We want to add a direct-drive hub servo wheel to our catalogue: one wheel for small indoor robots, with the motor, angle sensing and driver inside. Our customers build delivery and cleaning robots and are tired of gearmotors that whine, have play and need a separate controller. Plan on 30,000 a year. We make motors on our own lines and will pay for tooling that earns its keep. Factory cost should stay under 35 euros.

Each wheel carries 10 kg. It runs on 18 V nominal (the battery swings from 12 to 24 V) and gives 0.96 N m at 115 rpm on 22.5 W, 2.0 N m stalled and 200 rpm unloaded. At 115 rpm the robot should do at least 0.5 m/s. Customers want rated torque all day in rooms up to 40 °C, smooth creeping, and a wheel that knows its angle when switched on. Floors get mopped, so IP54. Keep it under 115 mm across, 900 g, and 70 mm from the mounting face to the outermost point. The tyre mustn't go flat, and our repair bench must be able to change tyre or electronics without cutting or soldering a wire.

The robots' mount is fixed: a socket 20 mm across with two flats 18 mm apart, 6 mm deep. Three M2.5 screws on a 15.2 mm circle come through its floor and reach 5 mm into the wheel, and the lead leaves through the middle. It sits on about 150 cm² of 3 mm aluminium. The harness takes a two-way power plug at 2.5 mm pitch and a four-way RS485 plug at 1.5 mm. No parking brake is needed.

**Design reasoning**

**What the floor does to the wheel**

The payload puts 98 N on the tread. When a robot on four such wheels turns on the spot the tyre scrubs sideways; at a friction of 0.8 that is 78 N at the tread. Rolling 0.5 m/s at 115 rpm needs a tyre of at least 83 mm, and the limit is 115. I settle on 100.7 mm, which gives 0.61 m/s and a pull of 0.96 / 0.050 = 19 N.

**Getting a newton metre without gears**

Torque grows with the square of the air gap's radius, so the magnets go outside and turn with the tyre. The core is 59.7 mm across and 22 mm long. At 19 mm, wound for the same idle speed, it would lose about 12 W with the winding warm and the magnets still cold, and the wheel would take 23.6 W, 1.1 W too much. Rated torque asks for a shear of 0.96 / (2π × 0.02985² × 0.022) = 7.8 kPa in the gap, which is modest for a motor without a fan. With the rotor inside, and the same depth of tyre, iron and winding, the gap's radius falls to about 22 mm even in a 115 mm wheel. Using all 70 mm of length, the core grows to 25.5 mm and gives (22 / 29.85)² × 25.5 / 22 = 0.63 of the torque at that shear, and it still needs a turning shell round the stator.

For smooth creeping I take 18 teeth and 20 poles, which cog 180 times a turn, and weakly. Twelve poles would cog 36 times, and each pole would carry 1.7 times the flux, so the iron behind the magnets would have to grow from 2.05 to about 3.4 mm.

Each tooth has 53 turns of 0.5 mm wire, six teeth a phase, in star. I estimate 0.041 Wb of linkage, so the motor gives 1.5 × 10 × 0.041 = 0.61 N m per peak ampere: 1.6 A for the rated point and, allowing for some saturation, 3.4 A for 2.0 N m. The rated point needs about 7.7 V peak in a phase, and 18 V can give 10.4. Even plain sine modulation, with 9 V, gives an idle speed near 9 / 0.41 = 22 rad/s, or 210 rpm, and about 205 after losses.

The sheets are 0.5 mm DC01. The field turns at only 33 Hz at top speed, so I expect iron loss to stay within a watt or two, and the cost aim decides against dearer electrical steel.

The rotor cup carries the flux from pole to pole, so it must be steel. Turning it from bar would take about 1.3 kg for each one. Drawing it from 2.3 mm sheet suits the volume and the cost aim, and one chucking then bores the mouth, the magnets' seat and the end wall true to each other. The magnets are 1.5 mm thick and the air gap is 0.4 mm. A moulded cage in PA6-GF30 spaces the magnets while their glue sets.

**Two bearings and one fixed stub**

A 0.4 mm gap doesn't forgive tilt, so I put a bearing on each side of the stator, 40.3 mm apart between centres. Scrubbing makes 78 × 50.35 = 3.9 N m, or 97 N on each bearing; with its 54 N share of the payload the front one sees about 150 N. Two bearings at the rear, 11 mm apart by giving up the front boss and using the 3.5 mm of length left to me, would take about 360 N each from the scrub alone. The front one is a 6900. The rear one is a thin 6704, because the 20 mm stub passes through it. The rear one sees up to 97 + 44 = 141 N when the scrub reverses. Their static ratings, roughly 1.2 and 0.7 kN, leave ample room.

A wave washer preloads both with about 13 N. The front inner ring is bonded to the hub and the rear one slides, so the rear cover can come off.

The hub is turned from 6061-T6. It is axle, heat path and cable duct at once. A casting would still need all its seats turned, and casting alloys conduct heat less well. At the mount the worst scrub pulls outward. About the stub's top edge, payload and scrub make 98 × 36 + 78 × 60.35 = 8,200 N mm, about 295 N in each of the two lower screws, or 87 MPa in an M2.5, where class 8.8 stands 580. Beside the window the hub bends at 150 × 33 / 244 = 20 MPa; even tripled by a notch, that is under the fatigue strength of 6061-T6, about 95 MPa. The core's key presses on the hub with about 12 MPa at 2.0 N m.

**Driver, angle and wires**

The board is a 58 mm ring behind the stator, on the side where the lead arrives. In front of the stator, its supply would have to pass the winding. Its transistors stand 60 V and a clamp holds the bus to 42 V, well over the battery's 24 V.

A magnet on the end of the axle is the usual way to read an angle, but here the lead fills one end and a bearing the other. Instead a ring magnet on the rear cover faces Hall sensors on the board. Its 20-pole track gives the angle within 36° and its two-pole track says which 36°, so the angle is known at power-up.

The lead's wires run up a 6 mm bore into a 12 mm wide window in the hub, make a slack loop and end in a plug. The winding ends in a second plug. Both pass through notches in the board, so it lifts off with nothing cut. A spring pin clocks the board on the hub and another clocks the rear cover in the cup. At most 0.1 mm of play is 0.17° at the rim. At the board the 0.2 mm round the screw opposite the pin adds to it: 0.3 / 26.8 is up to 0.6°, so the angle must be calibrated again once the board has been off.

**Keeping the mop water out and the tyre on**

The sealed shell is cup, bearing seat and rear cover. An O-ring seals the cover's spigot, a two-lip seal runs on the stub, which must be anodised against wear but is still bare in the model, and grommet and sealant close the cable bore. The rear cover's four M2 screws enter radially, because the cup's mouth is only 1.15 mm thick and has no room for threads along the axle. Their holes are blind and lie outside the O-ring.

The tyre is solid natural rubber, compression-moulded, stretched 3% onto the cup and clamped between both covers. The rear cover's flange has thirty teeth that engage the rubber, so drive doesn't rest on friction: 2.0 N m is about 2 N a tooth. Both covers are die-cast A380. At 30,000 a year a die costs less than turning these shapes, and only the rear cover is machined, at its boss, fits and screw holes.

**Putting it together**

Lead and sealant go into the hub first, then the wound core, board and plugs. The magnets snatch the rotor sideways, so it slides on over a guide rod standing in the hub's nose, held back by a press; a bung then closes the rod's hole. Rear cover, tyre and front cover follow. A tyre change takes three screws and a pull.

**Check against the brief**

- Payload 10 kg: met; bearing and screw loads are as above.
- 0.96 N m at 115 rpm, 2.0 N m stalled, 200 rpm idle: to be tested; the sums above reach all three, with little to spare at idle on plain sine modulation. The cup's wall works at an estimated 1.6 to 1.85 T, near saturation, so the linkage must be measured first.
- 22.5 W: met cold by the sums, at 1.1 A × 18 V = 19.8 W; warm to be tested. With the winding at 80 °C its 1.73 ohm a phase grow by 1.24, so the copper loses 1.5 × 1.6² × 1.73 × 1.24 = 8.2 W; about 1.6 W in iron, driver and drag and 11.6 W at the wheel bring that to 21.4 W. But the magnets weaken by about 0.11% per kelvin, at 80 °C by up to 6.6%. The rated point then takes 1.6 / 0.934 = 1.71 A, the copper loses 9.4 W and the wheel takes 22.6 W. So 22.5 W is met warm only if the linkage, measured with warm magnets, is no more than 6% under my estimate. If it isn't, another millimetre of core saves about 0.5 W.
- 12 to 24 V: met at the top, where the parts on the supply stand 50 V or more, but the wheel can't reach rated speed at rated torque on 12 V, which gives a phase 6.9 V of the 7.7 V it needs. We must ask the buyer whether it has to; if so, the winding needs fewer turns.
- Rated torque all day at 40 °C: missed. The mount's plate is about 4 K/W, so the warm wheel's loss of up to 11 W lifts it by up to 44 K, to 84 °C, and the driver cuts current from 80 °C at the winding. In a 20 °C room the plate reaches up to 64 °C, which leaves 16 K between plate and winding: to be tested. 40 °C needs a larger plate, since this one would itself get hotter than the winding may. The brief fixes it at about 150 cm², so this is a question to the buyer: can the robots carry a larger one? Bare aluminium at 64 °C also burns a hand that rests on it, so the robot needs a guard over the plate that lets air through, and the plate's 4 K/W must be measured with the guard on. The model below has no guard, and the wheel can't be released until the guard and the plate's size are settled.
- 0.5 m/s: met, 0.61.
- Smooth creeping: to be tested, with the seal's drag.
- Whine and play: no gears to cause either, and preloaded bearings; the motor's own noise is to be tested.
- Angle at switch-on: to be tested; the two tracks give it in principle, but the sensors must read them cleanly beside the motor's own magnets.
- IP54: to be tested.
- Size: met, 100.7 mm of 115 across and 66.5 mm of 70 from the mounting face.
- Mass: met, about 840 g of 900: sheets 201, tyre 180, cup 154, wire 104, covers 55, hub 48, magnets 43 and the rest 57.
- Tyre can't go flat: met.
- Repair without cutting or soldering: met, but the tyre must come off before the board can.
- Mount and plugs: met, with a 19.98 mm stub, flats 18 mm apart over 6 mm, threads 5.7 mm deep, and plugs of two ways at 2.5 mm and four at 1.5 mm. The turning boss clears the socket's face by 1.2 mm.
- 35 euros: not costed; parts, labour and tooling must be priced before release. The drawn cup, die-cast covers, moulded cage and DC01 sheets serve it; the 22 mm core works against it, with about 16% more sheet, 15% more magnet and 18% more wire than one of 19 mm.

One more trade-off: side load toward the robot rests on the front bearing's bond. 78 N over about 160 mm² is 0.5 MPa, but the bonding needs control on the line.

design.py (build123d, millimetres) builds the pieces and their assembly, and ends with product, the parts list, where each made piece names the folder of its shop programs. Its other words: bodies: what moves as one, the first standing still; joins: how the copies of a body hold; joints: a tree, each at 0 in the pose drawn; flexible: thin and springy; cables: drawn only; order: each copy with the way it comes from, and how far; show: about six seconds of the product at work; stands: false if it is held, hung or bolted down; mounted: what a wall, door or bench holds; set: formed after fitting; part_of: the larger machine; in_place: wound, tied or threaded where it sits; carries: the load of its use; yearly: how many are made in a year; spec: the ratings, loads, sizes and flows of such a product; drives: what moves each axis; tools: tool points with their payload. Part 1 of 2:

FILE: design.py
"""Direct-drive servo hub wheel: a 20-pole outer-rotor motor, its encoder and its driver inside a solid tyre.

Pieces on the axle are drawn about z, with z = 0 in the middle of the tyre and the boss toward +z."""

import math

from build123d import *


# Tyre
TYRE_D, TYRE_W = 100.7, 46
R, SIDE = TYRE_D / 2, TYRE_W / 2
SHOULDER_R = 45.9
FLOOR_R, FLOOR_EDGE_R = 48.1, 43.9  # bottom of the tread, in the middle and at the sidewall
RIB_W = 5
LUGS = 30  # a side, and as many holes in the sidewall
LUG_TIP = [(1.1, 5.5, -1), (0.9, 4.5, -0.8), (2.3, 4.1, 0.3)]  # degrees round the axle, mm from the middle, way that the flank leans
LUG_BACK = [(8, 6.4, 1), (14, 10, 1), (18, 13.7, 1), (20.5, 17.6, 1), (22.5, 23.5, 1)]
LUG_FACE = [(4, 7.8, -1), (8, 10.8, -1), (11, 14, -1), (13, 17.5, -1), (15.1, 23.5, -1)]
LUG_LEAN = 0.45  # the flanks slope, so that the tread strips from four mould segments
HOLE_D, HOLE_PCD, HOLE_START = 3.7, 77, 6  # the holes go right through
RECESS_D = 68
STRETCH = 1  # a side; the bore is drawn as moulded, 3% under the cup, and the outside as it stands once stretched on
LIP_D, LIP_SQUEEZE, SHOULDER_SQUEEZE = 61.5, 0.4, 0.3  # the covers clamp the lip in front and a square shoulder behind

# Front cover
COVER_D, COVER_EDGE = 67.4, 0.5
COVER_T = 1.5  # wall
BOSS_D, BOSS_H, BOSS_EDGE, BOSS_ROOT = 35, 7.5, 2, 5
BOSS_TOP = SIDE + BOSS_H
DRAFT = 3
COVER_SCREWS, COVER_PCD = 3, 21
COUNTERBORE_D, COUNTERBORE_H, COVER_HEAD_D = 6, 1.7, 5
COVER_SCREW_D, COVER_SCREW_L, COVER_HEAD_H, COVER_HOLE_D = 2.5, 5, 1.3, 2.9

# Rotor cup, magnets and their cage
CUP_D, CUP_T, CUP_CORNER = 67.6, 2.3, 6  # the wall carries the magnets' flux
CUP_BORE = CUP_D - 2 * CUP_T  # as drawn
CUP_FRONT, CUP_RIM = 21.2, -21.4
END_T, END_CHAMFER, CAGE_STOP_W = 1.8, 2, 0.45  # the end wall carries no flux, and is faced thinner from inside
CUP_FLOOR = CUP_FRONT - END_T
REGISTER_D, REGISTER_L = 65.3, 5.2  # locates the rear cover, and lets the O-ring pass the screw holes untouched
SEAL_BORE_D, SEAL_BORE_L, RAMP_L = 64.7, 12, 0.8
MAGNET_SEAT_D = 63.5
POLES, MAGNET_T, MAGNET_ARC, MAGNET_L = 20, 1.5, 15.6, 23
CAGE_T, CAGE_WALL, FINGER_W, FINGER_L, FINGER_DRAFT, FINGER_TIP = 1.5, 1.4, 1.2, 12, 0.5, 0.2
PIN_D, PIN_L, PIN_SPRING, PIN_PLAY = 2, 5, 0.04, 0.1  # spring pins ISO 8752, which clock the rear cover and the board
BOND = 0.03  # glue line
FIT = 0.02  # a sliding shaft is this much under its bore
PRESS = 0.01  # an M7 pocket is this much under its bearing

# Stator
TEETH, STATOR_BORE, AIR_GAP = 18, 27, 0.4
STATOR_D = MAGNET_SEAT_D - 2 * (MAGNET_T + AIR_GAP)
SHEETS, SHEET_T = 44, 0.5
STACK_FRONT = 14.5
STACK_L = SHEETS * SHEET_T
STACK_REAR, STACK_MID = STACK_FRONT - STACK_L, STACK_FRONT - STACK_L / 2
MAGNET_FRONT = STACK_MID + MAGNET_L / 2
TOOTH_W, TOOTH_ROOT, SHOE_AT, SHOE_W, SLOT_CORNER = 3.5, 15.8, 28.8, 7, 0.3
KEY_W, KEY_H, KEY_PLAY, KEYWAY_H = 3, 1.2, 0.1, 1.4
COAT_T = 0.15
COIL_FROM, COIL_TO, LANE_W = TOOTH_ROOT + COAT_T, SHOE_AT - COAT_T, 0.8
# 53 turns of 0.5 wire a tooth, six teeth a phase, in star; the middle coil of each three is wound the other way.
# They are flyer-wound through a mouth of 2.8, fill 47% of the coated slot (40% copper) and leave a lane between the coils.
# A phase has 1.73 ohm, 2.9 mH and 0.041 Wb: 0.61 N m per peak ampere. The teeth carry 1.75 T, and the cup 1.6 T.
# On 18 V: 205 rpm idle; 0.96 N m at 115 rpm takes 1.6 A and 7.7 V peak in the phases, and 1.1 A from the supply;
# 2.0 N m stalled takes 3.4 A peak in the phases and 1.7 A from the supply, 2.4 A when warm, with space-vector modulation.
PHASE_STARTS = (-4, -1, 2)  # first tooth of U, V and W
PHASE_TEETH = (0, 1, 2, 9, 10, 11)
WIRE_D, PHASE_LEAD_D, SENSE_LEAD_D = 0.54, 0.8, 0.5  # over the enamel; PTFE leads to the winding's plug
# the thermistor lies in the lane between a coil of V and one of W, so that current through any two phases warms it
SENSED_TOOTH, THERMISTOR_R, THERMISTOR = 10, 23, (3.6, LANE_W - 0.05, 7)

# Bearings as bore, outside, width and the inner ring's outside; the wave washer that preloads them
FRONT_BEARING, FRONT_BEARING_Z = (10, 22, 6, 13.8), 15.3
REAR_BEARING, REAR_BEARING_Z = (20, 27, 4, 22.3), -24
WAVE_ID, WAVE_OD, WAVE_T, WAVE_FREE, WAVES = 10.2, 13.4, 0.25, 1.3, 2  # 13 N when pressed to 0.8

# Front bearing seat
SEAT_REAR, SEAT_TOP, SEAT_D = 15.5, 27.6, 27
SEAT_FLANGE_D, SEAT_FLANGE_T, SEAT_SPIGOT_D = 33, 1.2, 30
STAKE_D, STAKE_H = 31, 0.5
SEAT_RELIEF_D, SEAT_RELIEF_Z = 16, 21.9
GUIDE_D, GUIDE_TIP_D, GUIDE_TIP_L = 8, 6, 12  # the rotor slides on over a guide rod, whose tip stands in the hub's nose
BUNG_L, BUNG_SQUEEZE, BUNG_HEAD_D, BUNG_HEAD_H = 4, 0.3, 10, 0.5
PILOT_D, PILOT_H, PILOT_PLAY = 12, 0.8, 0.3
SEAT_THREAD_L, SEAT_DRILL_L, TAP_DRILL_D = 4.5, 5.2, 2.05

# Rear cover, its seals and the encoder ring
SHAFT_SEAL, SEAL_PRESS, SEAL_LIP = (20, 26, 4), 0.1, 0.3  # bore, outside and width; its jacket and lips are so much a side too tight
REAR_BOSS_D, REAR_LIP_D, SEAL_FLOOR = 31, 24, REAR_BEARING_Z - 0.8
REAR_BOSS_Z = SEAL_FLOOR - SHAFT_SEAL[2]
REAR_FLANGE_D, SCALLOP_D, RECESS_PLAY = 75, 6.2, 0.1  # the flange stops and drives the tyre, and is the grip to pull the cover by
SPIGOT_END, SPIGOT_BORE, SPIGOT_STEP = -12.9, 60.9, -16.5
SPIGOT_D, LAND_D = REGISTER_D - 2 * FIT, SEAL_BORE_D - 0.1
CAST_STOCK, CAST_FILLET = 0.5, 0.8
LEDGE_W, RING_PILOT_W, RING_PILOT_H, RING_PLAY = 2, 1.1, 0.9, 0.1  # the encoder ring's seat
RING_KEY_W, RING_KEY_H = 2.4, 1
RIM_SCREWS, RIM_START, RIM_SCREW_Z, RIM_SCREW_D, RIM_SCREW_L, RIM_HEAD_D, RIM_HOLE_D = 4, 45, -18.4, 2, 5, 3.5, 2.2
RIM_ANGLES = [RIM_START + 360 / RIM_SCREWS * k for k in range(RIM_SCREWS)]
RIM_THREAD_R, RIM_DRILL_R, RIM_DRILL_D = 28.2, 27.6, 1.6  # blind, and outside the O-ring
RIM_PIN_R = CUP_D / 2 - 0.2 - PIN_L  # the pin stands on +x, and enters its slot in the cup before the O-ring drags
RIM_BOSS_W, RIM_BOSS_L, RIM_BOSS_R = 4.4, 5.8, 29.2
RIM_BOSS_H = RIM_SCREW_Z + 2.5 - CUP_RIM
WEB_W, WEB_H = 1.6, 1
ORING_CORD, GROOVE_D, GROOVE_W, GROOVE_Z = 1, 63.1, 1.3, -15.4  # a 62 x 1 ring: stretched 2%, squeezed 20%
ENCODER_OD, ENCODER_ID, ENCODER_T, ENCODER_Z = 51, 38, 1.5, -18
FINE_TRACK_R, COARSE_TRACK_R = 24, 20.4  # 20 poles give the angle within 36 degrees, and 2 poles tell which 36

# Hub
HUB_NOSE, HUB_SHOULDER = 21.1, 14.5
RELIEF_D, RELIEF_W = 23, 2.5
FLANGE_D, NECK_D = 30.8, 21.8
STUB_END, FLATS_AF, FLATS_L = -36, 18, 6
MOUNT_SCREWS, MOUNT_PCD, MOUNT_START, MOUNT_D, MOUNT_THREAD_L, MOUNT_DRILL_L = 3, 15.2, 90, 2.5, 5.7, 7
WINDOW_W, WINDOW_REAR, WINDOW_FRONT, WINDOW_CORNER = 12, -19, -1.5, 4  # right through; it holds the slack of both plugs' wires
CABLE_BORE, BORE_END = 6, WINDOW_REAR + 2
GROMMET_D, GROMMET_L, GROMMET_NOSE_D, GROMMET_NOSE_L, GROMMET_BORE = 9, 4, 7, 4, 4.3
POTTING_L, WIRE_GAP, WIRE_ROW = 8, 0.1, 0.8  # sealant between the wires keeps out what runs along the sleeve, and takes a pull on the lead
LEAD_IN = 0.4

# Driver board
BOARD_D, BOARD_BORE, BOARD_T, BOARD_FRONT = 58, 22, 1.2, -11.9
BOARD_REAR = BOARD_FRONT - BOARD_T
BOARD_SCREW_ANGLES, BOARD_PCD, BOARD_HOLE_D, BOARD_SCREW_D, BOARD_SCREW_L = (0, 150, 210), 26.8, 2.2, 2, 5
BOARD_PIN_ANGLE, BOARD_PIN_DEPTH = 180, 3.2
NOTCH_W, NOTCH_R, NOTCH_CORNER = 15.4, 15.4, 1  # both plugs pass through, so the board comes off with their wires in place
SOCKET_WAYS, SOCKET_PITCH, SOCKET_W, SOCKET_L, SOCKET_H = 6, 2, 16, 7.6, 2  # Molex Pico-Lock
SOCKET_R, SOCKET_WALL, PLUG_IN, PLUG_OUT = 18.5, 0.2, 5, 1
LEAD_ANGLE, WINDING_ANGLE = -90, 90  # the sockets' places on the board
PHASE_WAYS = (3, 4, 5)

# Lead
SLEEVE_D, POWER_WIRE_D, BUS_WIRE_D = 4.8, 1.6, 1
LEAD_PATH = [(0, 39.5, R), (7, 54.5, 47.5), (24, 63.5, 44), (44, 70, 42), (59, 87, 33), (72, 99, 21), (88, 102, 8), (100, 88, 3),
             (102, 65, 2.5), (94, 39, 2.5), (78, 22, 2.5), (58, 7.5, 2.5)]
POWER_PLUG, BUS_PLUG = (2, 2.5, 10.5, 7.3, 4.4), (4, 1.5, 4.8, 6.5, 2.6)  # ways, pitch, length, width, height
POWER_PLUG_AT, POWER_PLUG_LIE = (45.8, -7.3, 9), (200, 10, 105)  # heading, rise and roll
BUS_PLUG_AT, BUS_PLUG_LIE = (36, -6, 2.6), (200, 6, 0)
PLUG_FLANGE = 0.8

BELOW, ABOVE = (Align.CENTER, Align.CENTER, Align.MAX), (Align.CENTER, Align.CENTER, Align.MIN)


def polar(r, angle):
    return r * math.cos(math.radians(angle)), r * math.sin(math.radians(angle))


def lean(height, angle=DRAFT):
    return height * math.tan(math.radians(angle))


def section(*corners):
    """Half a round piece from (r, z) corners; a third number rounds the corner, or chamfers it if negative."""
    with BuildSketch(Plane.XZ) as half:
        with BuildLine():
            Polyline([c[:2] for c in corners], close=True)
        make_face()
        for r, z, size in (c for c in corners if len(c) == 3):
            corner = half.vertices().sort_by_distance((r, z, 0))[0]
            if size > 0:
                fillet(corner, size)
            else:
                chamfer(corner, -size)
    return half.sketch


def annulus(inside, outside):
    with BuildSketch() as ring:
        Circle(outside / 2)
        Circle(inside / 2, mode=Mode.SUBTRACT)
    return ring.sketch


def radial(r, angle, z):
    """A place at radius r whose own z points away from the axle."""
    return Rot(0, 0, angle) * Pos(r, 0, z) * Rot(0, 90, 0)


# ---------------------------------------------------------------- tyre

def crown(middle_r, edge_r):
    with BuildSketch(Plane.XZ) as half:
        with BuildLine():
            Polyline((edge_r, SIDE), (0, SIDE), (0, -SIDE), (edge_r, -SIDE))
            ThreePointArc((edge_r, -SIDE), (middle_r, 0), (edge_r, SIDE))
        make_face()
    return half.sketch


def lug_outline(x):
    """One lug, cut by a plane at x from the axle."""
    def point(angle, z, way):
        turn = math.radians(angle - 360 / LUGS)
        depth = R - (R - SHOULDER_R) * (z / SIDE) ** 2 - x / math.cos(turn)
        return x * math.tan(turn) + way * LUG_LEAN * (depth - 0.6), z

    tip, back, face = ([point(*p) for p in row] for row in (LUG_TIP, LUG_BACK, LUG_FACE))
    with BuildSketch(Plane.YZ.offset(x)) as outline:
        with BuildLine():
            Spline(*tip)
            Spline(tip[-1], *back)
            Line(back[-1], face[-1])
            Spline(tip[0], *face)
        make_face()
    return outline.sketch


def flange_outline(play):
    """The rear cover's flange: thirty teeth, between which the rubber round each hole of the tyre sits."""
    with BuildSketch() as outline:
        Circle(REAR_FLANGE_D / 2 + play)
        with PolarLocations(HOLE_PCD / 2, LUGS, HOLE_START):
            Circle(SCALLOP_D / 2 - play, mode=Mode.SUBTRACT)
    return outline.sketch


def tyre_room():
    """What the mould's halves leave open for the cup and the front cover."""
    bore, lip_z, shoulder = CUP_D / 2 - STRETCH, SIDE - COVER_T + LIP_SQUEEZE, CUP_RIM - SHOULDER_SQUEEZE
    corner, lip_root = ((r, CUP_FRONT - CUP_CORNER + math.sqrt(CUP_CORNER ** 2 - (r - CUP_D / 2 + CUP_CORNER) ** 2)) for r in (bore, LIP_D / 2))
    with BuildSketch(Plane.XZ) as half:
        with BuildLine():
            Polyline(lip_root, (LIP_D / 2, lip_z), (RECESS_D / 2, lip_z), (RECESS_D / 2, SIDE), (0, SIDE), (0, -SIDE),
                     (CUP_D / 2, -SIDE), (CUP_D / 2, shoulder), (bore, shoulder + 2 * STRETCH), corner)
            RadiusArc(corner, lip_root, -CUP_CORNER)
        make_face()
    return half.sketch


def tread():
    """Carcass, centre rib and lugs, before the bore and the holes."""
    with BuildPart() as chevron:
        loft([lug_outline(FLOOR_EDGE_R - 1.5), lug_outline(R)], ruled=True)
        revolve(crown(R, SHOULDER_R), Axis.Z, mode=Mode.INTERSECT)
        revolve(crown(FLOOR_R - 0.3, FLOOR_EDGE_R - 0.3), Axis.Z, mode=Mode.SUBTRACT)
        mirror(about=Plane.XY)
    with BuildPart() as solid:
        revolve(crown(R, SHOULDER_R), Axis.Z)
        Cylinder(R + 1, RIB_W, mode=Mode.INTERSECT)
        revolve(crown(FLOOR_R, FLOOR_EDGE_R), Axis.Z)
        with PolarLocations(0, LUGS):
            add(chevron.part)
    return solid.part


def make_tyre():
    with BuildPart() as tyre:
        add(tread())
        revolve(tyre_room(), Axis.Z, mode=Mode.SUBTRACT)
        extrude(Pos(0, 0, -SIDE) * flange_outline(RECESS_PLAY), SIDE + CUP_RIM - SHOULDER_SQUEEZE, mode=Mode.SUBTRACT)
        with PolarLocations(HOLE_PCD / 2, LUGS, HOLE_START):
            Hole(HOLE_D / 2, TYRE_W)
    return tyre.part


# ---------------------------------------------------------------- rotor

def cover_room():
    """The hollow of the front cover: a pad for the screws, and a recess for the seat's pilot."""
    back, wall, ceiling = SIDE - COVER_T, BOSS_D / 2 - COVER_T, BOSS_TOP - COVER_T
    return section((0, back - 1), (COVER_D / 2, back - 1), (COVER_D / 2, back), (wall + lean(BOSS_TOP - back), back, BOSS_ROOT - 0.5),
                   (wall + lean(BOSS_TOP - SEAT_TOP), SEAT_TOP, 0.8), (PILOT_D / 2 + lean(ceiling - SEAT_TOP), SEAT_TOP), (PILOT_D / 2, ceiling), (0, ceiling))


def make_front_cover():
    back = SIDE - COVER_T
    with BuildPart() as cover:
        revolve(section((0, BOSS_TOP), (BOSS_D / 2, BOSS_TOP, BOSS_EDGE), (BOSS_D / 2 + lean(BOSS_H), SIDE, BOSS_ROOT),
                        (COVER_D / 2 - lean(COVER_T), SIDE, COVER_EDGE), (COVER_D / 2, back), (0, back)), Axis.Z)
        revolve(cover_room(), Axis.Z, mode=Mode.SUBTRACT)
        with Locations((0, 0, BOSS_TOP)), PolarLocations(COVER_PCD / 2, COVER_SCREWS):
            Cone(COUNTERBORE_D / 2 - lean(COUNTERBORE_H), COUNTERBORE_D / 2, COUNTERBORE_H, align=BELOW, mode=Mode.SUBTRACT)
            Hole(COVER_HOLE_D / 2, BOSS_H)
    return cover.part


def cup_shell(rim):
    """The cup as drawn, down to z = rim."""
    return section((0, CUP_FRONT), (CUP_D / 2, CUP_FRONT, CUP_CORNER), (CUP_D / 2, rim), (CUP_BORE / 2, rim),
                   (CUP_BORE / 2, CUP_FRONT - CUP_T, CUP_CORNER - CUP_T), (0, CUP_FRONT - CUP_T))


def cup_bore():
    """The turned inside as (r, z) corners, from the rim past the shoulder for the magnets' cage to the end wall's bore."""
    register, seal, seat = REGISTER_D / 2, SEAL_BORE_D / 2, MAGNET_SEAT_D / 2
    step, seal_end, stop = CUP_RIM + REGISTER_L, CUP_RIM + SEAL_BORE_L, MAGNET_FRONT + CAGE_T
    return [(register + LEAD_IN, CUP_RIM), (register, CUP_RIM + LEAD_IN), (register, step), (seal, step + RAMP_L), (seal, seal_end),
            (seat, seal_end + RAMP_L), (seat, stop), (seat - CAGE_STOP_W, stop), (seat - CAGE_STOP_W, CUP_FLOOR, -END_CHAMFER),
            (SEAT_SPIGOT_D / 2, CUP_FLOOR)]


def pin_slot():
    """The slot in the cup's rim as (y, z) corners, with its lead-in; a third number rounds the corner."""
    half, end = (PIN_D + PIN_PLAY) / 2, RIM_SCREW_Z + PIN_D / 2 + 0.3
    side = [(half + LEAD_IN, CUP_RIM - 2), (half + LEAD_IN, CUP_RIM), (half, CUP_RIM + 2 * LEAD_IN), (half, end, PIN_D / 2)]
    return side + [(-y, *rest) for y, *rest in side[::-1]]


def make_rotor_cup():
    with BuildPart() as cup:
        revolve(cup_shell(CUP_RIM), Axis.Z)
        with Locations((0, 0, CUP_FRONT)):
            Hole(SEAT_SPIGOT_D / 2, CUP_T)
        revolve(section((0, CUP_RIM), *cup_bore(), (0, CUP_FLOOR)), Axis.Z, mode=Mode.SUBTRACT)
        extrude(section(*pin_slot()).rotate(Axis.Z, 90), CUP_D, dir=(1, 0, 0), mode=Mode.SUBTRACT)
        with Locations(*rim_screw_places()):
            CounterSinkHole(RIM_HOLE_D / 2, RIM_HEAD_D / 2, CUP_T + 1, 90)
    return cup.part


def rim_screw_places():
    return [radial(CUP_D / 2, angle, RIM_SCREW_Z) for angle in RIM_ANGLES]


def seat_body(collar_d, collar_h):
    """The front bearing's seat, with the collar that stands out of the cup."""
    wall, floor = CUP_FLOOR, FRONT_BEARING_Z + FRONT_BEARING[2]
    pocket, pilot = (FRONT_BEARING[1] - PRESS) / 2, (PILOT_D - PILOT_PLAY) / 2
    with BuildPart() as seat:
        revolve(section((GUIDE_D / 2, SEAT_TOP + PILOT_H, -0.3), (pilot, SEAT_TOP + PILOT_H, -0.3), (pilot, SEAT_TOP),
                        (SEAT_D / 2, SEAT_TOP, -LEAD_IN), (SEAT_D / 2, CUP_FRONT + collar_h), (collar_d / 2, CUP_FRONT + collar_h),
                        *([(collar_d / 2, CUP_FRONT), (SEAT_SPIGOT_D / 2, CUP_FRONT)] if collar_d > SEAT_SPIGOT_D else []),
                        (SEAT_SPIGOT_D / 2, wall), (SEAT_FLANGE_D / 2, wall), (SEAT_FLANGE_D / 2, wall - SEAT_FLANGE_T),
                        (SEAT_D / 2, wall - SEAT_FLANGE_T), (SEAT_D / 2, SEAT_REAR, -LEAD_IN), (pocket, SEAT_REAR, -LEAD_IN), (pocket, floor),
                        (SEAT_RELIEF_D / 2, floor), (SEAT_RELIEF_D / 2, SEAT_RELIEF_Z), (GUIDE_D / 2, SEAT_RELIEF_Z, -LEAD_IN)), Axis.Z)
        with Locations((0, 0, SEAT_TOP)), PolarLocations(COVER_PCD / 2, COVER_SCREWS):
            Hole(COVER_SCREW_D / 2, SEAT_THREAD_L)
            Hole(TAP_DRILL_D / 2, SEAT_DRILL_L)
    return seat.part


def make_bearing_seat():
    return seat_body(STAKE_D, STAKE_H)


def make_magnet():
    outside = MAGNET_SEAT_D / 2 - BOND
    with BuildPart() as magnet:
        with BuildSketch(Plane.XZ.rotated((0, 0, -MAGNET_ARC / 2))):
            with Locations((outside, 0)):
                Rectangle(MAGNET_T - BOND, MAGNET_L, align=(Align.MAX, Align.CENTER))
        revolve(axis=Axis.Z, revolution_arc=MAGNET_ARC)
    return magnet.part


def make_magnet_cage():
    """A ring that the magnets stop on, at z = 0, and a finger between each two of them."""
    outside = MAGNET_SEAT_D / 2 - BOND
    with BuildPart() as finger:
        with BuildSketch():
            Rectangle(CAGE_WALL - 0.1, FINGER_W)
        extrude(amount=-FINGER_L, taper=FINGER_DRAFT)
        chamfer(finger.faces().sort_by(Axis.Z)[0].edges(), FINGER_TIP)
    with BuildPart() as cage:
        revolve(section((outside - CAGE_WALL, 0), (outside, 0), (outside, CAGE_T, -0.2), (outside - CAGE_WALL, CAGE_T)), Axis.Z)
        with PolarLocations(outside - CAGE_WALL / 2, POLES, 180 / POLES):
            add(finger.part)
    return cage.part


def rear_cover_casting():
    floor, shoulder, face = CUP_RIM, CUP_RIM + CAST_STOCK, REAR_BOSS_Z - CAST_STOCK
    boss, boss_end = REAR_BOSS_D / 2, REAR_BEARING_Z + REAR_BEARING[2]
    rim, spigot, spigot_h, flange_t = REAR_FLANGE_D / 2, SPIGOT_D / 2 + CAST_STOCK, SPIGOT_END - floor, shoulder + SIDE
    pocket, pocket_floor = REAR_BEARING[1] / 2 - CAST_STOCK, REAR_BEARING_Z + CAST_STOCK
    gland, gland_floor = SHAFT_SEAL[1] / 2 - CAST_STOCK, SEAL_FLOOR - CAST_STOCK
    pilot, pilot_top = ENCODER_ID / 2 - RING_PLAY, ENCODER_Z + RING_PILOT_H
    with BuildPart() as casting:
        revolve(section((gland + lean(gland_floor - face), face), (boss + CAST_STOCK - lean(-SIDE - face), face), (boss + CAST_STOCK, -SIDE, CAST_FILLET),
                        (rim - lean(flange_t), -SIDE, LEAD_IN), (rim, shoulder),
                        (spigot + lean(spigot_h / 2), shoulder), (spigot - lean(spigot_h / 2), SPIGOT_END), (SPIGOT_BORE / 2, SPIGOT_END),
                        (SPIGOT_BORE / 2 - lean(spigot_h), floor, CAST_FILLET),
                        (pilot + LEDGE_W + lean(ENCODER_Z - floor), floor, CAST_FILLET), (pilot + LEDGE_W, ENCODER_Z), (pilot, ENCODER_Z),
                        (pilot - lean(RING_PILOT_H), pilot_top), (pilot - RING_PILOT_W, pilot_top),
                        (pilot - RING_PILOT_W - lean(pilot_top - floor), floor, CAST_FILLET),
                        (boss + lean(boss_end - floor), floor, CAST_FILLET), (boss, boss_end), (pocket, boss_end),
                        (pocket - lean(boss_end - pocket_floor), pocket_floor), (REAR_LIP_D / 2 + lean(pocket_floor - gland_floor), pocket_floor),
                        (REAR_LIP_D / 2, gland_floor), (gland, gland_floor)), Axis.Z)
        with Locations((0, 0, -SIDE)), PolarLocations(HOLE_PCD / 2, LUGS, HOLE_START):
            Cone(SCALLOP_D / 2 + lean(flange_t), SCALLOP_D / 2, flange_t, align=ABOVE, mode=Mode.SUBTRACT)
        # a boss and a web for the pin and for each screw
        turns = [Rot(0, 0, angle) for angle in (0, *RIM_ANGLES)]
        with BuildSketch(Plane.XY.offset(floor)):
            with Locations(*turns), Locations((RIM_BOSS_R, 0)):
                SlotOverall(RIM_BOSS_L + 2 * lean(RIM_BOSS_H), RIM_BOSS_W + 2 * lean(RIM_BOSS_H))
        extrude(amount=RIM_BOSS_H, taper=DRAFT)
        with BuildSketch(Plane.XY.offset(floor)):
            with Locations(*turns), Locations(((boss + RIM_BOSS_R) / 2 - 0.5, 0)):
                Rectangle(RIM_BOSS_R - boss, WEB_W)
        extrude(amount=WEB_H, taper=DRAFT)
        # the encoder ring's key
        with BuildSketch(Plane.XY.offset(ENCODER_Z)):
            with Locations((pilot, 0)):
                RectangleRounded(2 * RING_KEY_H, RING_KEY_W, 0.4)
        extrude(amount=RING_PILOT_H)
    return casting.part


def spigot_outline():
    """The turned spigot as (r, z) corners, from its end to the shoulder."""
    spigot, land = SPIGOT_D / 2, LAND_D / 2
    return [(land - LEAD_IN, SPIGOT_END), (land, SPIGOT_END - LEAD_IN), (land, SPIGOT_STEP + LEAD_IN), (spigot, SPIGOT_STEP), (spigot, CUP_RIM)]


def make_rear_cover():
    out, boss_end = REAR_FLANGE_D / 2 + 1, REAR_BEARING_Z + REAR_BEARING[2]
    pocket, boss, gland = (REAR_BEARING[1] - PRESS) / 2, REAR_BOSS_D / 2, SHAFT_SEAL[1] / 2
    with BuildPart() as cover:
        add(rear_cover_casting())
        # the flange's face, and the spigot with its O-ring groove
        revolve(section((out, CUP_RIM), *spigot_outline()[::-1], (out, SPIGOT_END)), Axis.Z, mode=Mode.SUBTRACT)
        extrude(Pos(0, 0, GROOVE_Z) * annulus(GROOVE_D, CUP_D), GROOVE_W, mode=Mode.SUBTRACT)
        # bearing pocket
        revolve(section((0, boss_end), (pocket + LEAD_IN, boss_end), (pocket, boss_end - LEAD_IN), (pocket, REAR_BEARING_Z), (0, REAR_BEARING_Z)),
                Axis.Z, mode=Mode.SUBTRACT)
        # the boss: a true grip for the lathe, and the shaft seal's pocket
        revolve(section((0, SEAL_FLOOR), (gland, SEAL_FLOOR), (gland, REAR_BOSS_Z, -LEAD_IN), (boss, REAR_BOSS_Z, -LEAD_IN), (boss, -SIDE, 0.4),
                        (boss + 2, -SIDE), (boss + 2, REAR_BOSS_Z - 1), (0, REAR_BOSS_Z - 1)), Axis.Z, mode=Mode.SUBTRACT)
        with Locations(*rim_screw_places()):
            Hole(RIM_SCREW_D / 2, CUP_D / 2 - RIM_THREAD_R)
            Hole(RIM_DRILL_D / 2, CUP_D / 2 - RIM_DRILL_R)
        with Locations(radial(CUP_D / 2, 0, RIM_SCREW_Z)):
            Hole(PIN_D / 2, CUP_D / 2 - RIM_PIN_R)
    return cover.part


def make_encoder_ring():
    with BuildPart() as ring:
        extrude(annulus(ENCODER_ID, ENCODER_OD), ENCODER_T)
        with Locations((ENCODER_ID / 2, 0)):
            Box(2 * RING_KEY_H, RING_KEY_W + RING_PLAY, ENCODER_T, align=ABOVE, mode=Mode.SUBTRACT)
    return ring.part


# ---------------------------------------------------------------- stator

def hub_outline():
    """The turned outside as (r, z) corners, from the nose to the stub's end, before the grooves."""
    nose, seat, stub = (FRONT_BEARING[0] - FIT) / 2, STATOR_BORE / 2 - FIT, (REAR_BEARING[0] - FIT) / 2
    shoulder = REAR_BEARING_Z + REAR_BEARING[2]
    return [(nose, HUB_NOSE, -LEAD_IN), (nose, HUB_SHOULDER), (seat, HUB_SHOULDER, -LEAD_IN), (seat, STACK_REAR), (FLANGE_D / 2, STACK_REAR),
            (FLANGE_D / 2, BOARD_FRONT), (NECK_D / 2, BOARD_FRONT), (NECK_D / 2, shoulder, -0.3), (stub, shoulder), (stub, STUB_END, -LEAD_IN)]


def board_screw_places():
    return [polar(BOARD_PCD / 2, angle) for angle in BOARD_SCREW_ANGLES]


def make_hub():
    grommet_floor, guide, guide_floor = STUB_END + GROMMET_L, GUIDE_TIP_D / 2, HUB_NOSE - GUIDE_TIP_L
    with BuildPart() as hub:
        revolve(section((0, guide_floor - lean(guide, 20)), (guide, guide_floor), (guide, HUB_NOSE, -LEAD_IN), *hub_outline(),
                        (GROMMET_D / 2, STUB_END, -0.3), (GROMMET_D / 2, grommet_floor), (CABLE_BORE / 2, grommet_floor),
                        (CABLE_BORE / 2, BORE_END), (0, BORE_END)), Axis.Z)
        extrude(Pos(0, 0, STACK_REAR) * annulus(RELIEF_D, FLANGE_D), RELIEF_W, mode=Mode.SUBTRACT)
        with BuildSketch(Plane.XZ):
            with Locations((0, WINDOW_REAR)):
                RectangleRounded(WINDOW_W, WINDOW_FRONT - WINDOW_REAR, WINDOW_CORNER, align=(Align.CENTER, Align.MIN))
        extrude(amount=FLANGE_D, both=True, mode=Mode.SUBTRACT)
        with Locations((0, STATOR_BORE / 2, WINDOW_FRONT - 1)):
            Box(KEY_W + KEY_PLAY, 2 * KEYWAY_H, STACK_L, align=ABOVE, mode=Mode.SUBTRACT)
        with Locations((0, 0, STUB_END)), PolarLocations(FLATS_AF / 2 + 1, 2):
            Box(2, REAR_BEARING[0], FLATS_L, align=ABOVE, mode=Mode.SUBTRACT)
        with Locations((0, 0, STUB_END)), PolarLocations(MOUNT_PCD / 2, MOUNT_SCREWS, MOUNT_START):
            Hole(MOUNT_D / 2, MOUNT_THREAD_L)
            Hole(TAP_DRILL_D / 2, MOUNT_DRILL_L)
        with Locations((0, 0, BOARD_FRONT)):
            with Locations(*board_screw_places()):
                Hole(BOARD_SCREW_D / 2, STACK_REAR - BOARD_FRONT + 1)
            with Locations(polar(BOARD_PCD / 2, BOARD_PIN_ANGLE)):
                Hole(PIN_D / 2, BOARD_PIN_DEPTH)
    return hub.part


def teeth(outside, skin=0.0):
    """The stator's star of teeth; skin grows it into the slots."""
    root, flank, shoe, tip = TOOTH_ROOT + skin, TOOTH_W / 2 + skin, SHOE_AT - skin, SHOE_W / 2 + skin
    half = [(root, flank), (shoe, flank), (shoe, tip), (outside, tip)]
    tooth = [(x, -y) for x, y in half] + half[::-1]
    with BuildSketch() as star:
        with BuildLine():
            Polyline([Vector(p).rotate(Axis.Z, 360 / TEETH * k) for k in range(TEETH) for p in tooth], close=True)
        make_face()
        if not skin:
            fillet([v for v in star.vertices() if Vector(v).length < math.hypot(shoe, flank) + 0.01], SLOT_CORNER)
        Circle(outside / 2, mode=Mode.INTERSECT)
    return star.sketch


def make_lamination():
    with BuildPart() as sheet:
        extrude(teeth(STATOR_D), SHEET_T)
        with BuildSketch():
            Circle(STATOR_BORE / 2)
            with Locations((0, STATOR_BORE / 2)):
                RectangleRounded(KEY_W, 2 * KEY_H, SLOT_CORNER, mode=Mode.SUBTRACT)
        extrude(amount=SHEET_T, mode=Mode.SUBTRACT)
    return sheet.part


def make_slot_insulation():
    with BuildPart() as coat:
        extrude(teeth(STATOR_D - 1, COAT_T), STACK_L / 2 + COAT_T, both=True)
        extrude(teeth(STATOR_D), STACK_L / 2, both=True, mode=Mode.SUBTRACT)
        Hole(FLANGE_D / 2 + 0.1, STACK_L)
    return coat.part


def coil_build(x):
    """How thick the wire lies at x from the axle: its half of the slot, less the lane."""
    return lean(x, 180 / TEETH) - LANE_W / 2 - TOOTH_W / 2 - COAT_T


def coil_end(x):
    return STACK_L / 2 + COAT_T + coil_build(x)


def make_coil():
    with BuildPart() as coil:
        for x in (COIL_FROM, COIL_TO):
            with BuildSketch(Plane.YZ.offset(x)):
                RectangleRounded(TOOTH_W + 2 * (COAT_T + coil_build(x)), 2 * coil_end(x), coil_build(x) + 0.4)
        loft(ruled=True)
        Box(STATOR_D, TOOTH_W + 2 * COAT_T, STACK_L + 2 * COAT_T, mode=Mode.SUBTRACT)
    return coil.part


def make_thermistor():
    """A flat film sensor; its leads leave at z = 0."""
    with BuildPart() as film:
        Box(*THERMISTOR, align=ABOVE)
        fillet(film.edges().filter_by(Axis.Y), 0.6)
    return film.part


# ---------------------------------------------------------------- board and lead
# The board's own z points to the rear, with its parts on top.

def board_opening():
    """The bore that centres the board on the hub's neck, with a notch toward each socket."""
    with BuildSketch() as opening:
        Circle(BOARD_BORE / 2)
        RectangleRounded(NOTCH_W, 2 * NOTCH_R, NOTCH_CORNER)
    return opening.sketch


def make_driver_board():
    with BuildPart() as board:
        Cylinder(BOARD_D / 2, BOARD_T, align=ABOVE)
        extrude(board_opening(), BOARD_T, mode=Mode.SUBTRACT)
        with Locations(*board_screw_places()):
            Hole(BOARD_HOLE_D / 2, BOARD_T)
        with Locations(polar(BOARD_PCD / 2, BOARD_PIN_ANGLE)):
            Hole((PIN_D + PIN_PLAY) / 2, BOARD_T)
    return board.part


def tongue():
    """Section of a board plug; the cut corner keys it."""
    with BuildSketch(Plane.YZ) as key:
        with Locations((0, SOCKET_H / 2)):
            Rectangle(SOCKET_WAYS * SOCKET_PITCH + 1.4, SOCKET_H - 2 * SOCKET_WALL)
        chamfer(key.vertices().group_by(Axis.X)[-1].sort_by(Axis.Y)[-1], 0.5)
    return key.sketch


def make_socket():
    with BuildPart() as socket:
        Box(SOCKET_L, SOCKET_W, SOCKET_H, align=(Align.MIN, Align.CENTER, Align.MIN))
        extrude(tongue(), PLUG_IN, dir=(1, 0, 0), mode=Mode.SUBTRACT)
    return socket.part


def make_board_plug():
    with BuildPart() as plug:
        extrude(tongue(), PLUG_IN, dir=(1, 0, 0))
        with Locations((0, 0, SOCKET_H / 2)):
            Box(PLUG_OUT, SOCKET_WAYS * SOCKET_PITCH + 2.4, SOCKET_H - SOCKET_WALL, align=(Align.MAX, Align.CENTER, Align.CENTER))
    return plug.part


def make_lead_plug(ways, pitch, length, width, height):
    """A crimp housing along +x from its wire face: grip flange, two key ribs, lance windows and pin holes."""
    along = (Align.MIN, Align.CENTER, Align.CENTER)
    with BuildPart() as plug:
        Box(length, width, height, align=along)
        chamfer(plug.faces().sort_by(Axis.X)[-1].edges(), 0.3)
        Box(PLUG_FLANGE, width + 2 * PLUG_FLANGE, height + PLUG_FLANGE, align=along)
        with Locations((0.5 * length, 0, -height / 2)), GridLocations(0, width - 1.4, 1, 2):
            Box(0.45 * length, 0.7, 1.2, align=along)
        with Locations((0.6 * length, 0, height / 2)), GridLocations(0, pitch, 1, ways):
            Box(0.25 * length, 0.45 * pitch, 0.8, align=along, mode=Mode.SUBTRACT)
        with Locations((length, 0, 0)), GridLocations(0, pitch, 1, ways):
            Box(length, 0.4 * pitch, 0.4 * pitch, mode=Mode.SUBTRACT)
    return plug.part


def make_grommet():
    with BuildPart() as grommet:
        revolve(section((GROMMET_BORE / 2, GROMMET_L), (GROMMET_D / 2 - BOND, GROMMET_L, -0.5), (GROMMET_D / 2 - BOND, 0), (GROMMET_NOSE_D / 2 + 0.3, 0),
                        (GROMMET_NOSE_D / 2, -GROMMET_NOSE_L, 0.5), (GROMMET_BORE / 2, -GROMMET_NOSE_L)), Axis.Z)
    return grommet.part


def make_potting():
    with BuildPart() as potting:
        Cylinder(CABLE_BORE / 2 - BOND, POTTING_L, align=ABOVE)
        for d, ways, side in ((POWER_WIRE_D, POWER_PLUG[0], 1), (BUS_WIRE_D, BUS_PLUG[0], -1)):
            with Locations((0, side * WIRE_ROW, POTTING_L)), GridLocations(d + WIRE_GAP, 0, ways, 1):
                Hole(d / 2, POTTING_L)
    return potting.part


# ---------------------------------------------------------------- bearings, seals and screws

def make_inner_ring(bore, outside, width, land):
    with BuildPart() as ring:
        revolve(section((bore / 2, 0, -0.3), (land / 2, 0), (land / 2, width), (bore / 2, width, -0.3)), Axis.Z)
    return ring.part


def make_outer_ring(bore, outside, width, land):
    """With the balls and both seals, which lie a little below its faces."""
    seal, rim = land / 2 + 0.2, outside / 2 - (outside - land) / 4
    with BuildPart() as ring:
        revolve(section((seal, 0.2), (rim, 0.2), (rim, 0), (outside / 2, 0, -0.3), (outside / 2, width, -0.3), (rim, width),
                        (rim, width - 0.2), (seal, width - 0.2)), Axis.Z)
    return ring.part


def make_wave_washer():
    """At its free height, about z = 0."""
    rise, steps = (WAVE_FREE - WAVE_T) / 2, 8 * WAVES
    with BuildLine() as rims:
        for d in (WAVE_ID, WAVE_OD):
            Spline([(*polar(d / 2, 360 * k / steps), rise * math.cos(math.tau * WAVES * k / steps) - WAVE_T / 2) for k in range(steps)], periodic=True)
    with BuildPart() as washer:
        add(Solid.extrude(Face.make_surface_from_curves(*rims.edges()), (0, 0, WAVE_T)))
    return washer.part


def make_o_ring():
    """Stretched into its groove, not yet squeezed."""
    with BuildPart() as ring:
        Torus((GROOVE_D + ORING_CORD) / 2, ORING_CORD / 2)
    return ring.part


def make_shaft_seal():
    """Not yet stretched by the stub: the dust lip is at z = 0, and the main lip points inward."""
    bore, outside, width = SHAFT_SEAL[0] / 2, SHAFT_SEAL[1] / 2 + SEAL_PRESS, SHAFT_SEAL[2]
    lip = bore - SEAL_LIP
    with BuildPart() as seal:
        revolve(section((bore - 0.1, 0), (outside, 0), (outside, width, -LEAD_IN), (outside - 1, width), (outside - 1, 1.2), (bore + 1.2, 1.2),
                        (bore + 0.7, width - 0.4), (bore + 0.2, width - 0.4), (lip, width - 1), (bore + 0.5, 1), (bore - 0.1, 0.3)), Axis.Z)
    return seal.part


def make_bung():
    """The head bears on z = 0."""
    shank = (GUIDE_D + BUNG_SQUEEZE) / 2
    with BuildPart() as bung:
        revolve(section((0, BUNG_HEAD_H), (BUNG_HEAD_D / 2, BUNG_HEAD_H), (BUNG_HEAD_D / 2, 0), (shank, 0), (shank, -BUNG_L, -0.6), (0, -BUNG_L)), Axis.Z)
    return bung.part


def make_spring_pin():
    """As fitted, with its slit shut."""
    outside, inside = (PIN_D + PIN_SPRING) / 2, PIN_D / 2 - 0.4
    with BuildPart() as pin:
        revolve(section((inside, 0), (outside, 0, -0.25), (outside, PIN_L, -0.25), (inside, PIN_L)), Axis.Z)
    return pin.part


def make_screw(d, length, head_d, head_h, key, sunk=False):
    """A socket screw; the head bears on z = 0, or ends there if it is sunk."""
    head = [(head_d / 2, 0), (d / 2, -head_h)] if sunk else [(head_d / 2, head_h, 0.2), (head_d / 2, 0), (d / 2, 0)]
    top = 0 if sunk else head_h
    with BuildPart() as screw:
        revolve(section((0, top), *head, (d / 2, -length, -0.25), (0, -length)), Axis.Z)
        with BuildSketch(Plane.XY.offset(top)):
            RegularPolygon(key / 2, 6, major_radius=False)
        extrude(amount=-0.7 * head_h, mode=Mode.SUBTRACT)
    return screw.part


# ---------------------------------------------------------------- places

AXLE = Location((0, 0, R), (90, 0, 0))
ON_BOARD = AXLE * Pos(0, 0, BOARD_FRONT) * Rot(180, 0, 0)
LEAD_PORT, WINDING_PORT = (ON_BOARD * Rot(0, 0, angle) * Pos(SOCKET_R, 0, BOARD_T) for angle in (LEAD_ANGLE, WINDING_ANGLE))
POWER_END, BUS_END = (Pos(at) * Rot(0, 0, heading) * Rot(0, -rise, 0) * Rot(-roll, 0, 0)
                      for at, (heading, rise, roll) in ((POWER_PLUG_AT, POWER_PLUG_LIE), (BUS_PLUG_AT, BUS_PLUG_LIE)))
SENSOR_ANGLE = 360 / TEETH * (SENSED_TOOTH + 0.5)
SENSOR = AXLE * Rot(0, 0, SENSOR_ANGLE) * Pos(THERMISTOR_R, 0, STACK_REAR + 1)
PLUG_FACE, PLUG_Z = SOCKET_R - PLUG_OUT, BOARD_REAR - SOCKET_H / 2  # where the wires enter both board plugs
FRONT, REAR = [0, -1, 0], [0, 1, 0]


def spot(place, *point):
    return list((place * Pos(*point)).position)


def via(place, point, way):
    """A point of a cable and its heading there, both given in place."""
    return ["stator", spot(place, *point), list((Vector(spot(place, *way)) - place.position).normalized())]


def lead_run(across, up):
    """The lead from the stub to the sleeve's end, beside its centre line."""
    path, run = [Vector(p) for p in LEAD_PATH], []
    for k, point in enumerate(path):
        ahead, behind = path[min(k + 1, len(path) - 1)] - point, point - path[max(k - 1, 0)]
        way = (sum((v.normalized() for v in (ahead, behind) if v.length), Vector()) if k else Vector(REAR)).normalized()
        right = way.cross(Vector(0, 0, 1)).normalized()
        run.append(["stator", list(point + right * across + right.cross(way) * up), list(way)])
    return run


def way_x(way):
    """Where a way of either board plug lies beside the axle."""
    return (way - (SOCKET_WAYS - 1) / 2) * SOCKET_PITCH


def lead_wire(d, colour, side, way, plug, end, k):
    """Wire k of an outer plug: from its way on the board through the notch, round a slack loop in the hub's window, and down bore and sleeve."""
    place = k - (plug[0] - 1) / 2
    x, y, fanned, down, bend = place * (d + WIRE_GAP), side * WIRE_ROW, way_x(way), NECK_D / 2, 3.2 * d
    loop = (down - y) / 2
    return {"d": d, "finish": colour + " plastic", "through": [
        via(AXLE, (fanned, PLUG_FACE, PLUG_Z), (0, -1, 0)),
        via(AXLE, (fanned, down + bend, PLUG_Z), (0, -1, 0)),
        via(AXLE, (fanned, down, PLUG_Z + bend), (0, 0, 1)),
        via(AXLE, (fanned, y + loop, PLUG_Z + bend + loop), (0, -1, 0)),
        via(AXLE, (fanned, y, PLUG_Z + bend), (0, 0, -1)),
        via(AXLE, (x, y, WINDOW_REAR), (0, 0, -1)),
        via(AXLE, (x, y, STUB_END + GROMMET_L), (0, 0, -1)),
        *lead_run(place * d, y),
        via(end, (0, -place * plug[1], 0), (1, 0, 0))]}


def coil_link(first, last, r):
    """Magnet wire from one coil to another, lying on the end turns."""
    z = STACK_MID + coil_end(r) + WIRE_D / 2
    return {"d": WIRE_D, "finish": "copper",
            "through": [via(AXLE * Rot(0, 0, 360 / TEETH * k), (r, 0, z), (0, 1, 0)) for k in range(first, last + 1)]}


def winding_run(d, r, start, way):
    """A lead tied along the rear end turns at radius r, from an angle to its way; it turns back in the hub's window, through the board's notch."""
    x, bend = way_x(way), 3.2 * PHASE_LEAD_D
    sense, z = math.copysign(1, x), STACK_MID - coil_end(r) - d / 2
    end = -90 + sense * math.degrees(math.asin((abs(x) + bend) / (r - bend)))
    steps, turn = math.ceil(abs(end - start) / 20), -NECK_D / 2 - bend
    return [*[via(AXLE * Rot(0, 0, start + (end - start) * k / steps), (r, 0, z), (0, -sense, 0)) for k in range(steps + 1)],
            via(AXLE, (x, turn, PLUG_Z + 2 * bend), (0, 1, 0)), via(AXLE, (x, turn + bend, PLUG_Z + bend), (0, 0, -1)),
            via(AXLE, (x, turn, PLUG_Z), (0, -1, 0)), via(AXLE, (x, -PLUG_FACE, PLUG_Z), (0, -1, 0))]


def phase_lead(colour, tooth, r, way):
    """It is spliced to the start of the phase's first coil."""
    return {"d": PHASE_LEAD_D, "finish": colour + " plastic", "through": winding_run(PHASE_LEAD_D, r, 360 / TEETH * (tooth + 0.2), way)}


def sense_lead(side, way):
    out = via(SENSOR, (side * 0.6, 0, 0), (0, 0, -1))
    return {"d": SENSE_LEAD_D, "finish": "white plastic", "through": [out, *winding_run(SENSE_LEAD_D, THERMISTOR_R + side * 0.6, SENSOR_ANGLE - 355, way)]}


def named(name, count):
    return [f"{name}-{k + 1}" for k in range(count)]


def thread(male, d, pitch, start, end):
    return {"male": male, "d": d, "pitch": pitch, "from": list(start), "to": list(end)}

if __name__ == "__main__":
    lamination, coil, magnet = make_lamination(), make_coil(), make_magnet()
    socket, board_plug, spring_pin = make_socket(), make_board_plug(), make_spring_pin()
    cover_screw = make_screw(COVER_SCREW_D, COVER_SCREW_L, COVER_HEAD_D, COVER_HEAD_H, 1.3)
    rim_screw = make_screw(RIM_SCREW_D, RIM_SCREW_L, RIM_HEAD_D, (RIM_HEAD_D - RIM_SCREW_D) / 2, 1.3, sunk=True)
    board_screw = make_screw(BOARD_SCREW_D, BOARD_SCREW_L, 3.8, 2, 1.5)
    assembly = Compound(children=[
        AXLE * make_hub(),  # Hub-1
        *[AXLE * Pos(0, 0, STACK_REAR + k * SHEET_T) * lamination for k in range(SHEETS)],  # Stator lamination
        AXLE * Pos(0, 0, STACK_MID) * make_slot_insulation(),  # Slot insulation-1
        *[AXLE * Pos(0, 0, STACK_MID) * place * coil for place in PolarLocations(0, TEETH)],  # Stator coil
        SENSOR * make_thermistor(),  # Thermistor-1
        AXLE * Pos(*polar(BOARD_PCD / 2, BOARD_PIN_ANGLE), BOARD_FRONT + BOARD_PIN_DEPTH - PIN_L) * spring_pin,  # Spring pin-1
        ON_BOARD * make_driver_board(),  # Driver board-1
        *[ON_BOARD * Pos(*place, BOARD_T) * board_screw for place in board_screw_places()],  # Board screw
        LEAD_PORT * socket,  # Board socket-1
        WINDING_PORT * socket,  # Board socket-2
        LEAD_PORT * board_plug,  # Board plug-1
        WINDING_PORT * board_plug,  # Board plug-2
        AXLE * Pos(0, 0, STUB_END) * make_grommet(),  # Grommet-1
        AXLE * Pos(0, 0, STUB_END + GROMMET_L) * make_potting(),  # Potting-1
        POWER_END * make_lead_plug(*POWER_PLUG),  # Power plug-1
        BUS_END * make_lead_plug(*BUS_PLUG),  # Bus plug-1
        AXLE * Pos(0, 0, (HUB_SHOULDER + FRONT_BEARING_Z) / 2) * make_wave_washer(),  # Wave washer-1
        AXLE * Pos(0, 0, FRONT_BEARING_Z) * make_inner_ring(*FRONT_BEARING),  # Front bearing inner ring-1
        AXLE * Pos(0, 0, REAR_BEARING_Z) * make_inner_ring(*REAR_BEARING),  # Rear bearing inner ring-1
        AXLE * make_rotor_cup(),  # Rotor cup-1
        AXLE * make_bearing_seat(),  # Bearing seat-1
        AXLE * Pos(0, 0, FRONT_BEARING_Z) * make_outer_ring(*FRONT_BEARING),  # Front bearing outer ring-1
        AXLE * Pos(0, 0, SEAT_TOP + PILOT_H) * make_bung(),  # Bung-1
        AXLE * Pos(0, 0, MAGNET_FRONT) * make_magnet_cage(),  # Magnet cage-1
        *[AXLE * Pos(0, 0, STACK_MID) * place * magnet for place in PolarLocations(0, POLES // 2)],  # Rotor magnet
        *[AXLE * Pos(0, 0, STACK_MID) * place * magnet for place in PolarLocations(0, POLES // 2, 360 / POLES)],  # South rotor magnet
        AXLE * make_rear_cover(),  # Rear cover-1
        AXLE * radial(RIM_PIN_R, 0, RIM_SCREW_Z) * spring_pin,  # Spring pin-2
        AXLE * Pos(0, 0, REAR_BOSS_Z) * make_shaft_seal(),  # Shaft seal-1
        AXLE * Pos(0, 0, REAR_BEARING_Z) * make_outer_ring(*REAR_BEARING),  # Rear bearing outer ring-1
        AXLE * Pos(0, 0, ENCODER_Z) * make_encoder_ring(),  # Encoder ring-1
        AXLE * Pos(0, 0, GROOVE_Z + GROOVE_W / 2) * make_o_ring(),  # O-ring-1
        *[AXLE * place * rim_screw for place in rim_screw_places()],  # Rim screw
        AXLE * make_tyre(),  # Tyre-1
        AXLE * make_front_cover(),  # Front cover-1
        *[AXLE * Pos(0, 0, BOSS_TOP - COUNTERBORE_H) * place * cover_screw for place in PolarLocations(COVER_PCD / 2, COVER_SCREWS)],  # Cover screw
    ])

LAMINATIONS, COILS = named("Stator lamination", SHEETS), named("Stator coil", TEETH)
NORTH, SOUTH = named("Rotor magnet", POLES // 2), named("South rotor magnet", POLES // 2)
MAGNETS = NORTH + SOUTH

product = {
    "name": "Direct-drive servo hub wheel",
    "yearly": 30000,
    "pieces": {
        "Tyre": {"folder": "tyre", "material": "rubber NR", "finish": "black rubber"},
        "Front cover": {"folder": "front_cover", "material": "aluminium A380", "finish": "#161616 paint"},
        "Rear cover": {"folder": "rear_cover", "material": "aluminium A380", "finish": "#161616 paint"},
        "Rotor cup": {"folder": "rotor_cup", "material": "steel DC01", "finish": "zinc steel"},
        "Bearing seat": {"folder": "bearing_seat", "material": "aluminium 6061-T6", "finish": "aluminium", "set": True},
        "Hub": {"folder": "hub", "material": "aluminium 6061-T6", "finish": "aluminium"},
        "Stator lamination": {"folder": "stator_lamination", "material": "steel DC01", "finish": "steel"},
        "Driver board": {"folder": "driver_board", "material": "FR4", "finish": "green plastic"},
        "Magnet cage": {"folder": "magnet_cage", "material": "PA6-GF30", "finish": "black plastic"},
        "Slot insulation": {"bought": "epoxy resin, insulating coat 0.15", "material": "epoxy", "finish": "#3a7fb5 plastic", "grams": 3.4},
        "Stator coil": {"bought": "enamelled copper winding wire 0.5, class 180, 53 turns", "material": "copper", "finish": "copper", "grams": 5.8},
        "Rotor magnet": {"bought": "NdFeB arc magnet N45SH 23 x 8.5 x 1.5, north inward, nickel plated", "material": "NdFeB", "finish": "nickel", "grams": 2.13},
        "South rotor magnet": {"bought": "NdFeB arc magnet N45SH 23 x 8.5 x 1.5, south inward, marked, nickel plated", "material": "NdFeB", "finish": "nickel",
                               "grams": 2.13},
        "Encoder ring": {"bought": "bonded NdFeB ring magnet 51 x 38 x 1.5, keyed, outer track 20 poles, inner track 2 poles", "material": "NdFeB",
                         "finish": "dark grey plastic", "grams": 8},
        "Thermistor": {"bought": "NTC film thermistor 100k B3950 with leads", "finish": "black plastic", "grams": 0.03},
        "Front bearing inner ring": {"bought": "BEARING 6900"},
        "Front bearing outer ring": {"bought": "BEARING 6900"},
        "Rear bearing inner ring": {"bought": "sealed ball bearing 6704-2RS 20 x 27 x 4", "material": "steel", "finish": "steel", "grams": 2.2},
        "Rear bearing outer ring": {"bought": "sealed ball bearing 6704-2RS 20 x 27 x 4", "material": "steel", "finish": "steel", "grams": 3.6},
        "Wave washer": {"bought": "wave spring washer 10.2 x 13.4 x 0.25", "material": "spring steel", "finish": "blackened steel", "grams": 0.1,
                        "flexible": True},
        "O-ring": {"bought": "O-ring 62 x 1, NBR 70", "material": "rubber NBR", "finish": "black rubber", "grams": 0.2},
        "Shaft seal": {"bought": "radial shaft seal 20 x 26 x 4, two lips, NBR, greased", "material": "rubber NBR", "finish": "black rubber", "grams": 1.5},
        "Bung": {"bought": "rubber blanking plug for an 8 mm hole", "material": "rubber NBR", "finish": "black rubber", "grams": 0.3},
        "Spring pin": {"bought": "slotted spring pin ISO 8752 2 x 5, stainless", "material": "stainless steel", "finish": "steel", "grams": 0.08},
        "Grommet": {"bought": "rubber cable grommet 4.3 x 9", "material": "rubber", "finish": "black rubber", "grams": 0.3},
        "Potting": {"bought": "silicone sealant, neutral cure", "material": "silicone", "finish": "white rubber", "grams": 0.2},
        "Board socket": {"bought": "board socket, 6 ways, 2.0 pitch, 5 A", "material": "PA6", "finish": "black plastic", "grams": 0.4},
        "Board plug": {"bought": "crimp plug, 6 ways, 2.0 pitch, 5 A", "material": "PA6", "finish": "white plastic", "grams": 0.2},
        "Power plug": {"bought": "crimp plug, 2 ways, 2.5 pitch, 3 A", "material": "PA6", "finish": "white plastic", "grams": 0.4},
        "Bus plug": {"bought": "crimp plug, 4 ways, 1.5 pitch", "material": "PA6", "finish": "white plastic", "grams": 0.2},
        "Cover screw": {"bought": "low-head socket screw M2.5x5, with locking patch", "material": "steel", "finish": "#161616 paint", "grams": 0.4,
                        "threads": [thread(True, COVER_SCREW_D, 0.45, (0, 0, 0), (0, 0, -COVER_SCREW_L))]},
        "Rim screw": {"bought": "small-head countersunk socket screw M2x5, with locking patch", "material": "steel", "finish": "zinc steel", "grams": 0.15,
                      "threads": [thread(True, RIM_SCREW_D, 0.4, (0, 0, -1), (0, 0, -RIM_SCREW_L))]},
        "Board screw": {"bought": "ISO4762 M2x5"},  # set with thread locker
    },
    "bodies": {
        "stator": ["Hub-1"],
        "rotor": ["Rotor cup-1", "Bearing seat-1", "Front bearing outer ring-1", "Bung-1", "Magnet cage-1", *MAGNETS, "Rear cover-1", "Spring pin-2",
                  "Shaft seal-1", "Rear bearing outer ring-1", "Encoder ring-1", "O-ring-1", *named("Rim screw", RIM_SCREWS), "Tyre-1", "Front cover-1",
                  *named("Cover screw", COVER_SCREWS)],
    },
    "joins": [
        *[[sheet, "Hub-1", "glue"] for sheet in LAMINATIONS[round(RELIEF_W / SHEET_T):]],
        *[[a, b, "glue"] for a, b in zip(LAMINATIONS, LAMINATIONS[1:])],  # their varnish bonds as the stack is baked under a press
        # the coat is fused to every sheet, and the coils are wound on it and varnished
        *[["Slot insulation-1", sheet, "glue"] for sheet in (LAMINATIONS[0], LAMINATIONS[-1])],
        *[[wound, "Slot insulation-1", "tie"] for wound in COILS],
        *[["Thermistor-1", wound, "glue"] for wound in COILS[SENSED_TOOTH:SENSED_TOOTH + 2]],
        *[[socket, "Driver board-1", "solder"] for socket in named("Board socket", 2)],
        # pushed home and held by their contacts and a latch, which are not drawn
        *[[plug, socket, "press"] for plug, socket in zip(named("Board plug", 2), named("Board socket", 2))],
        ["Spring pin-1", "Hub-1", "press"], ["Spring pin-2", "Rear cover-1", "press"],
        ["Grommet-1", "Hub-1", "glue"], ["Potting-1", "Hub-1", "glue"],
        # retaining compound sets round the front inner ring while the wave washer preloads it;
        # the rear one slides on the stub, so that the rear cover comes off for the board
        ["Front bearing inner ring-1", "Hub-1", "glue"],
        ["Bearing seat-1", "Rotor cup-1", "stake"],  # staked wet with sealant
        ["Bung-1", "Bearing seat-1", "press"], ["Shaft seal-1", "Rear cover-1", "press"],
        # pressed in wet with retaining compound, which holds when the aluminium is warm
        ["Front bearing outer ring-1", "Bearing seat-1", "press"], ["Rear bearing outer ring-1", "Rear cover-1", "press"],
        *[[pole, "Rotor cup-1", "glue"] for pole in ("Magnet cage-1", *MAGNETS)],
        ["Encoder ring-1", "Rear cover-1", "glue"],
        ["Tyre-1", "Rotor cup-1", "press"],  # stretched on and clamped between the covers; the rear cover's teeth drive it
    ],
    "joints": [{"name": "wheel", "type": "hinge", "on": "stator", "moves": "rotor", "at": [0, 0, R], "axis": REAR}],
    "drives": [{"joint": "wheel", "by": [COILS[0], MAGNETS[0]], "rated": 0.96, "peak": 2.0, "speed": 1200, "brake": False}],
    "tools": [{"on": "Tyre-1", "at": [0, 0, R], "payload_kg": 10}],
    "carries": [{"on": ["Tyre-1"], "newtons": 98, "way": [0, 0, 1]}],
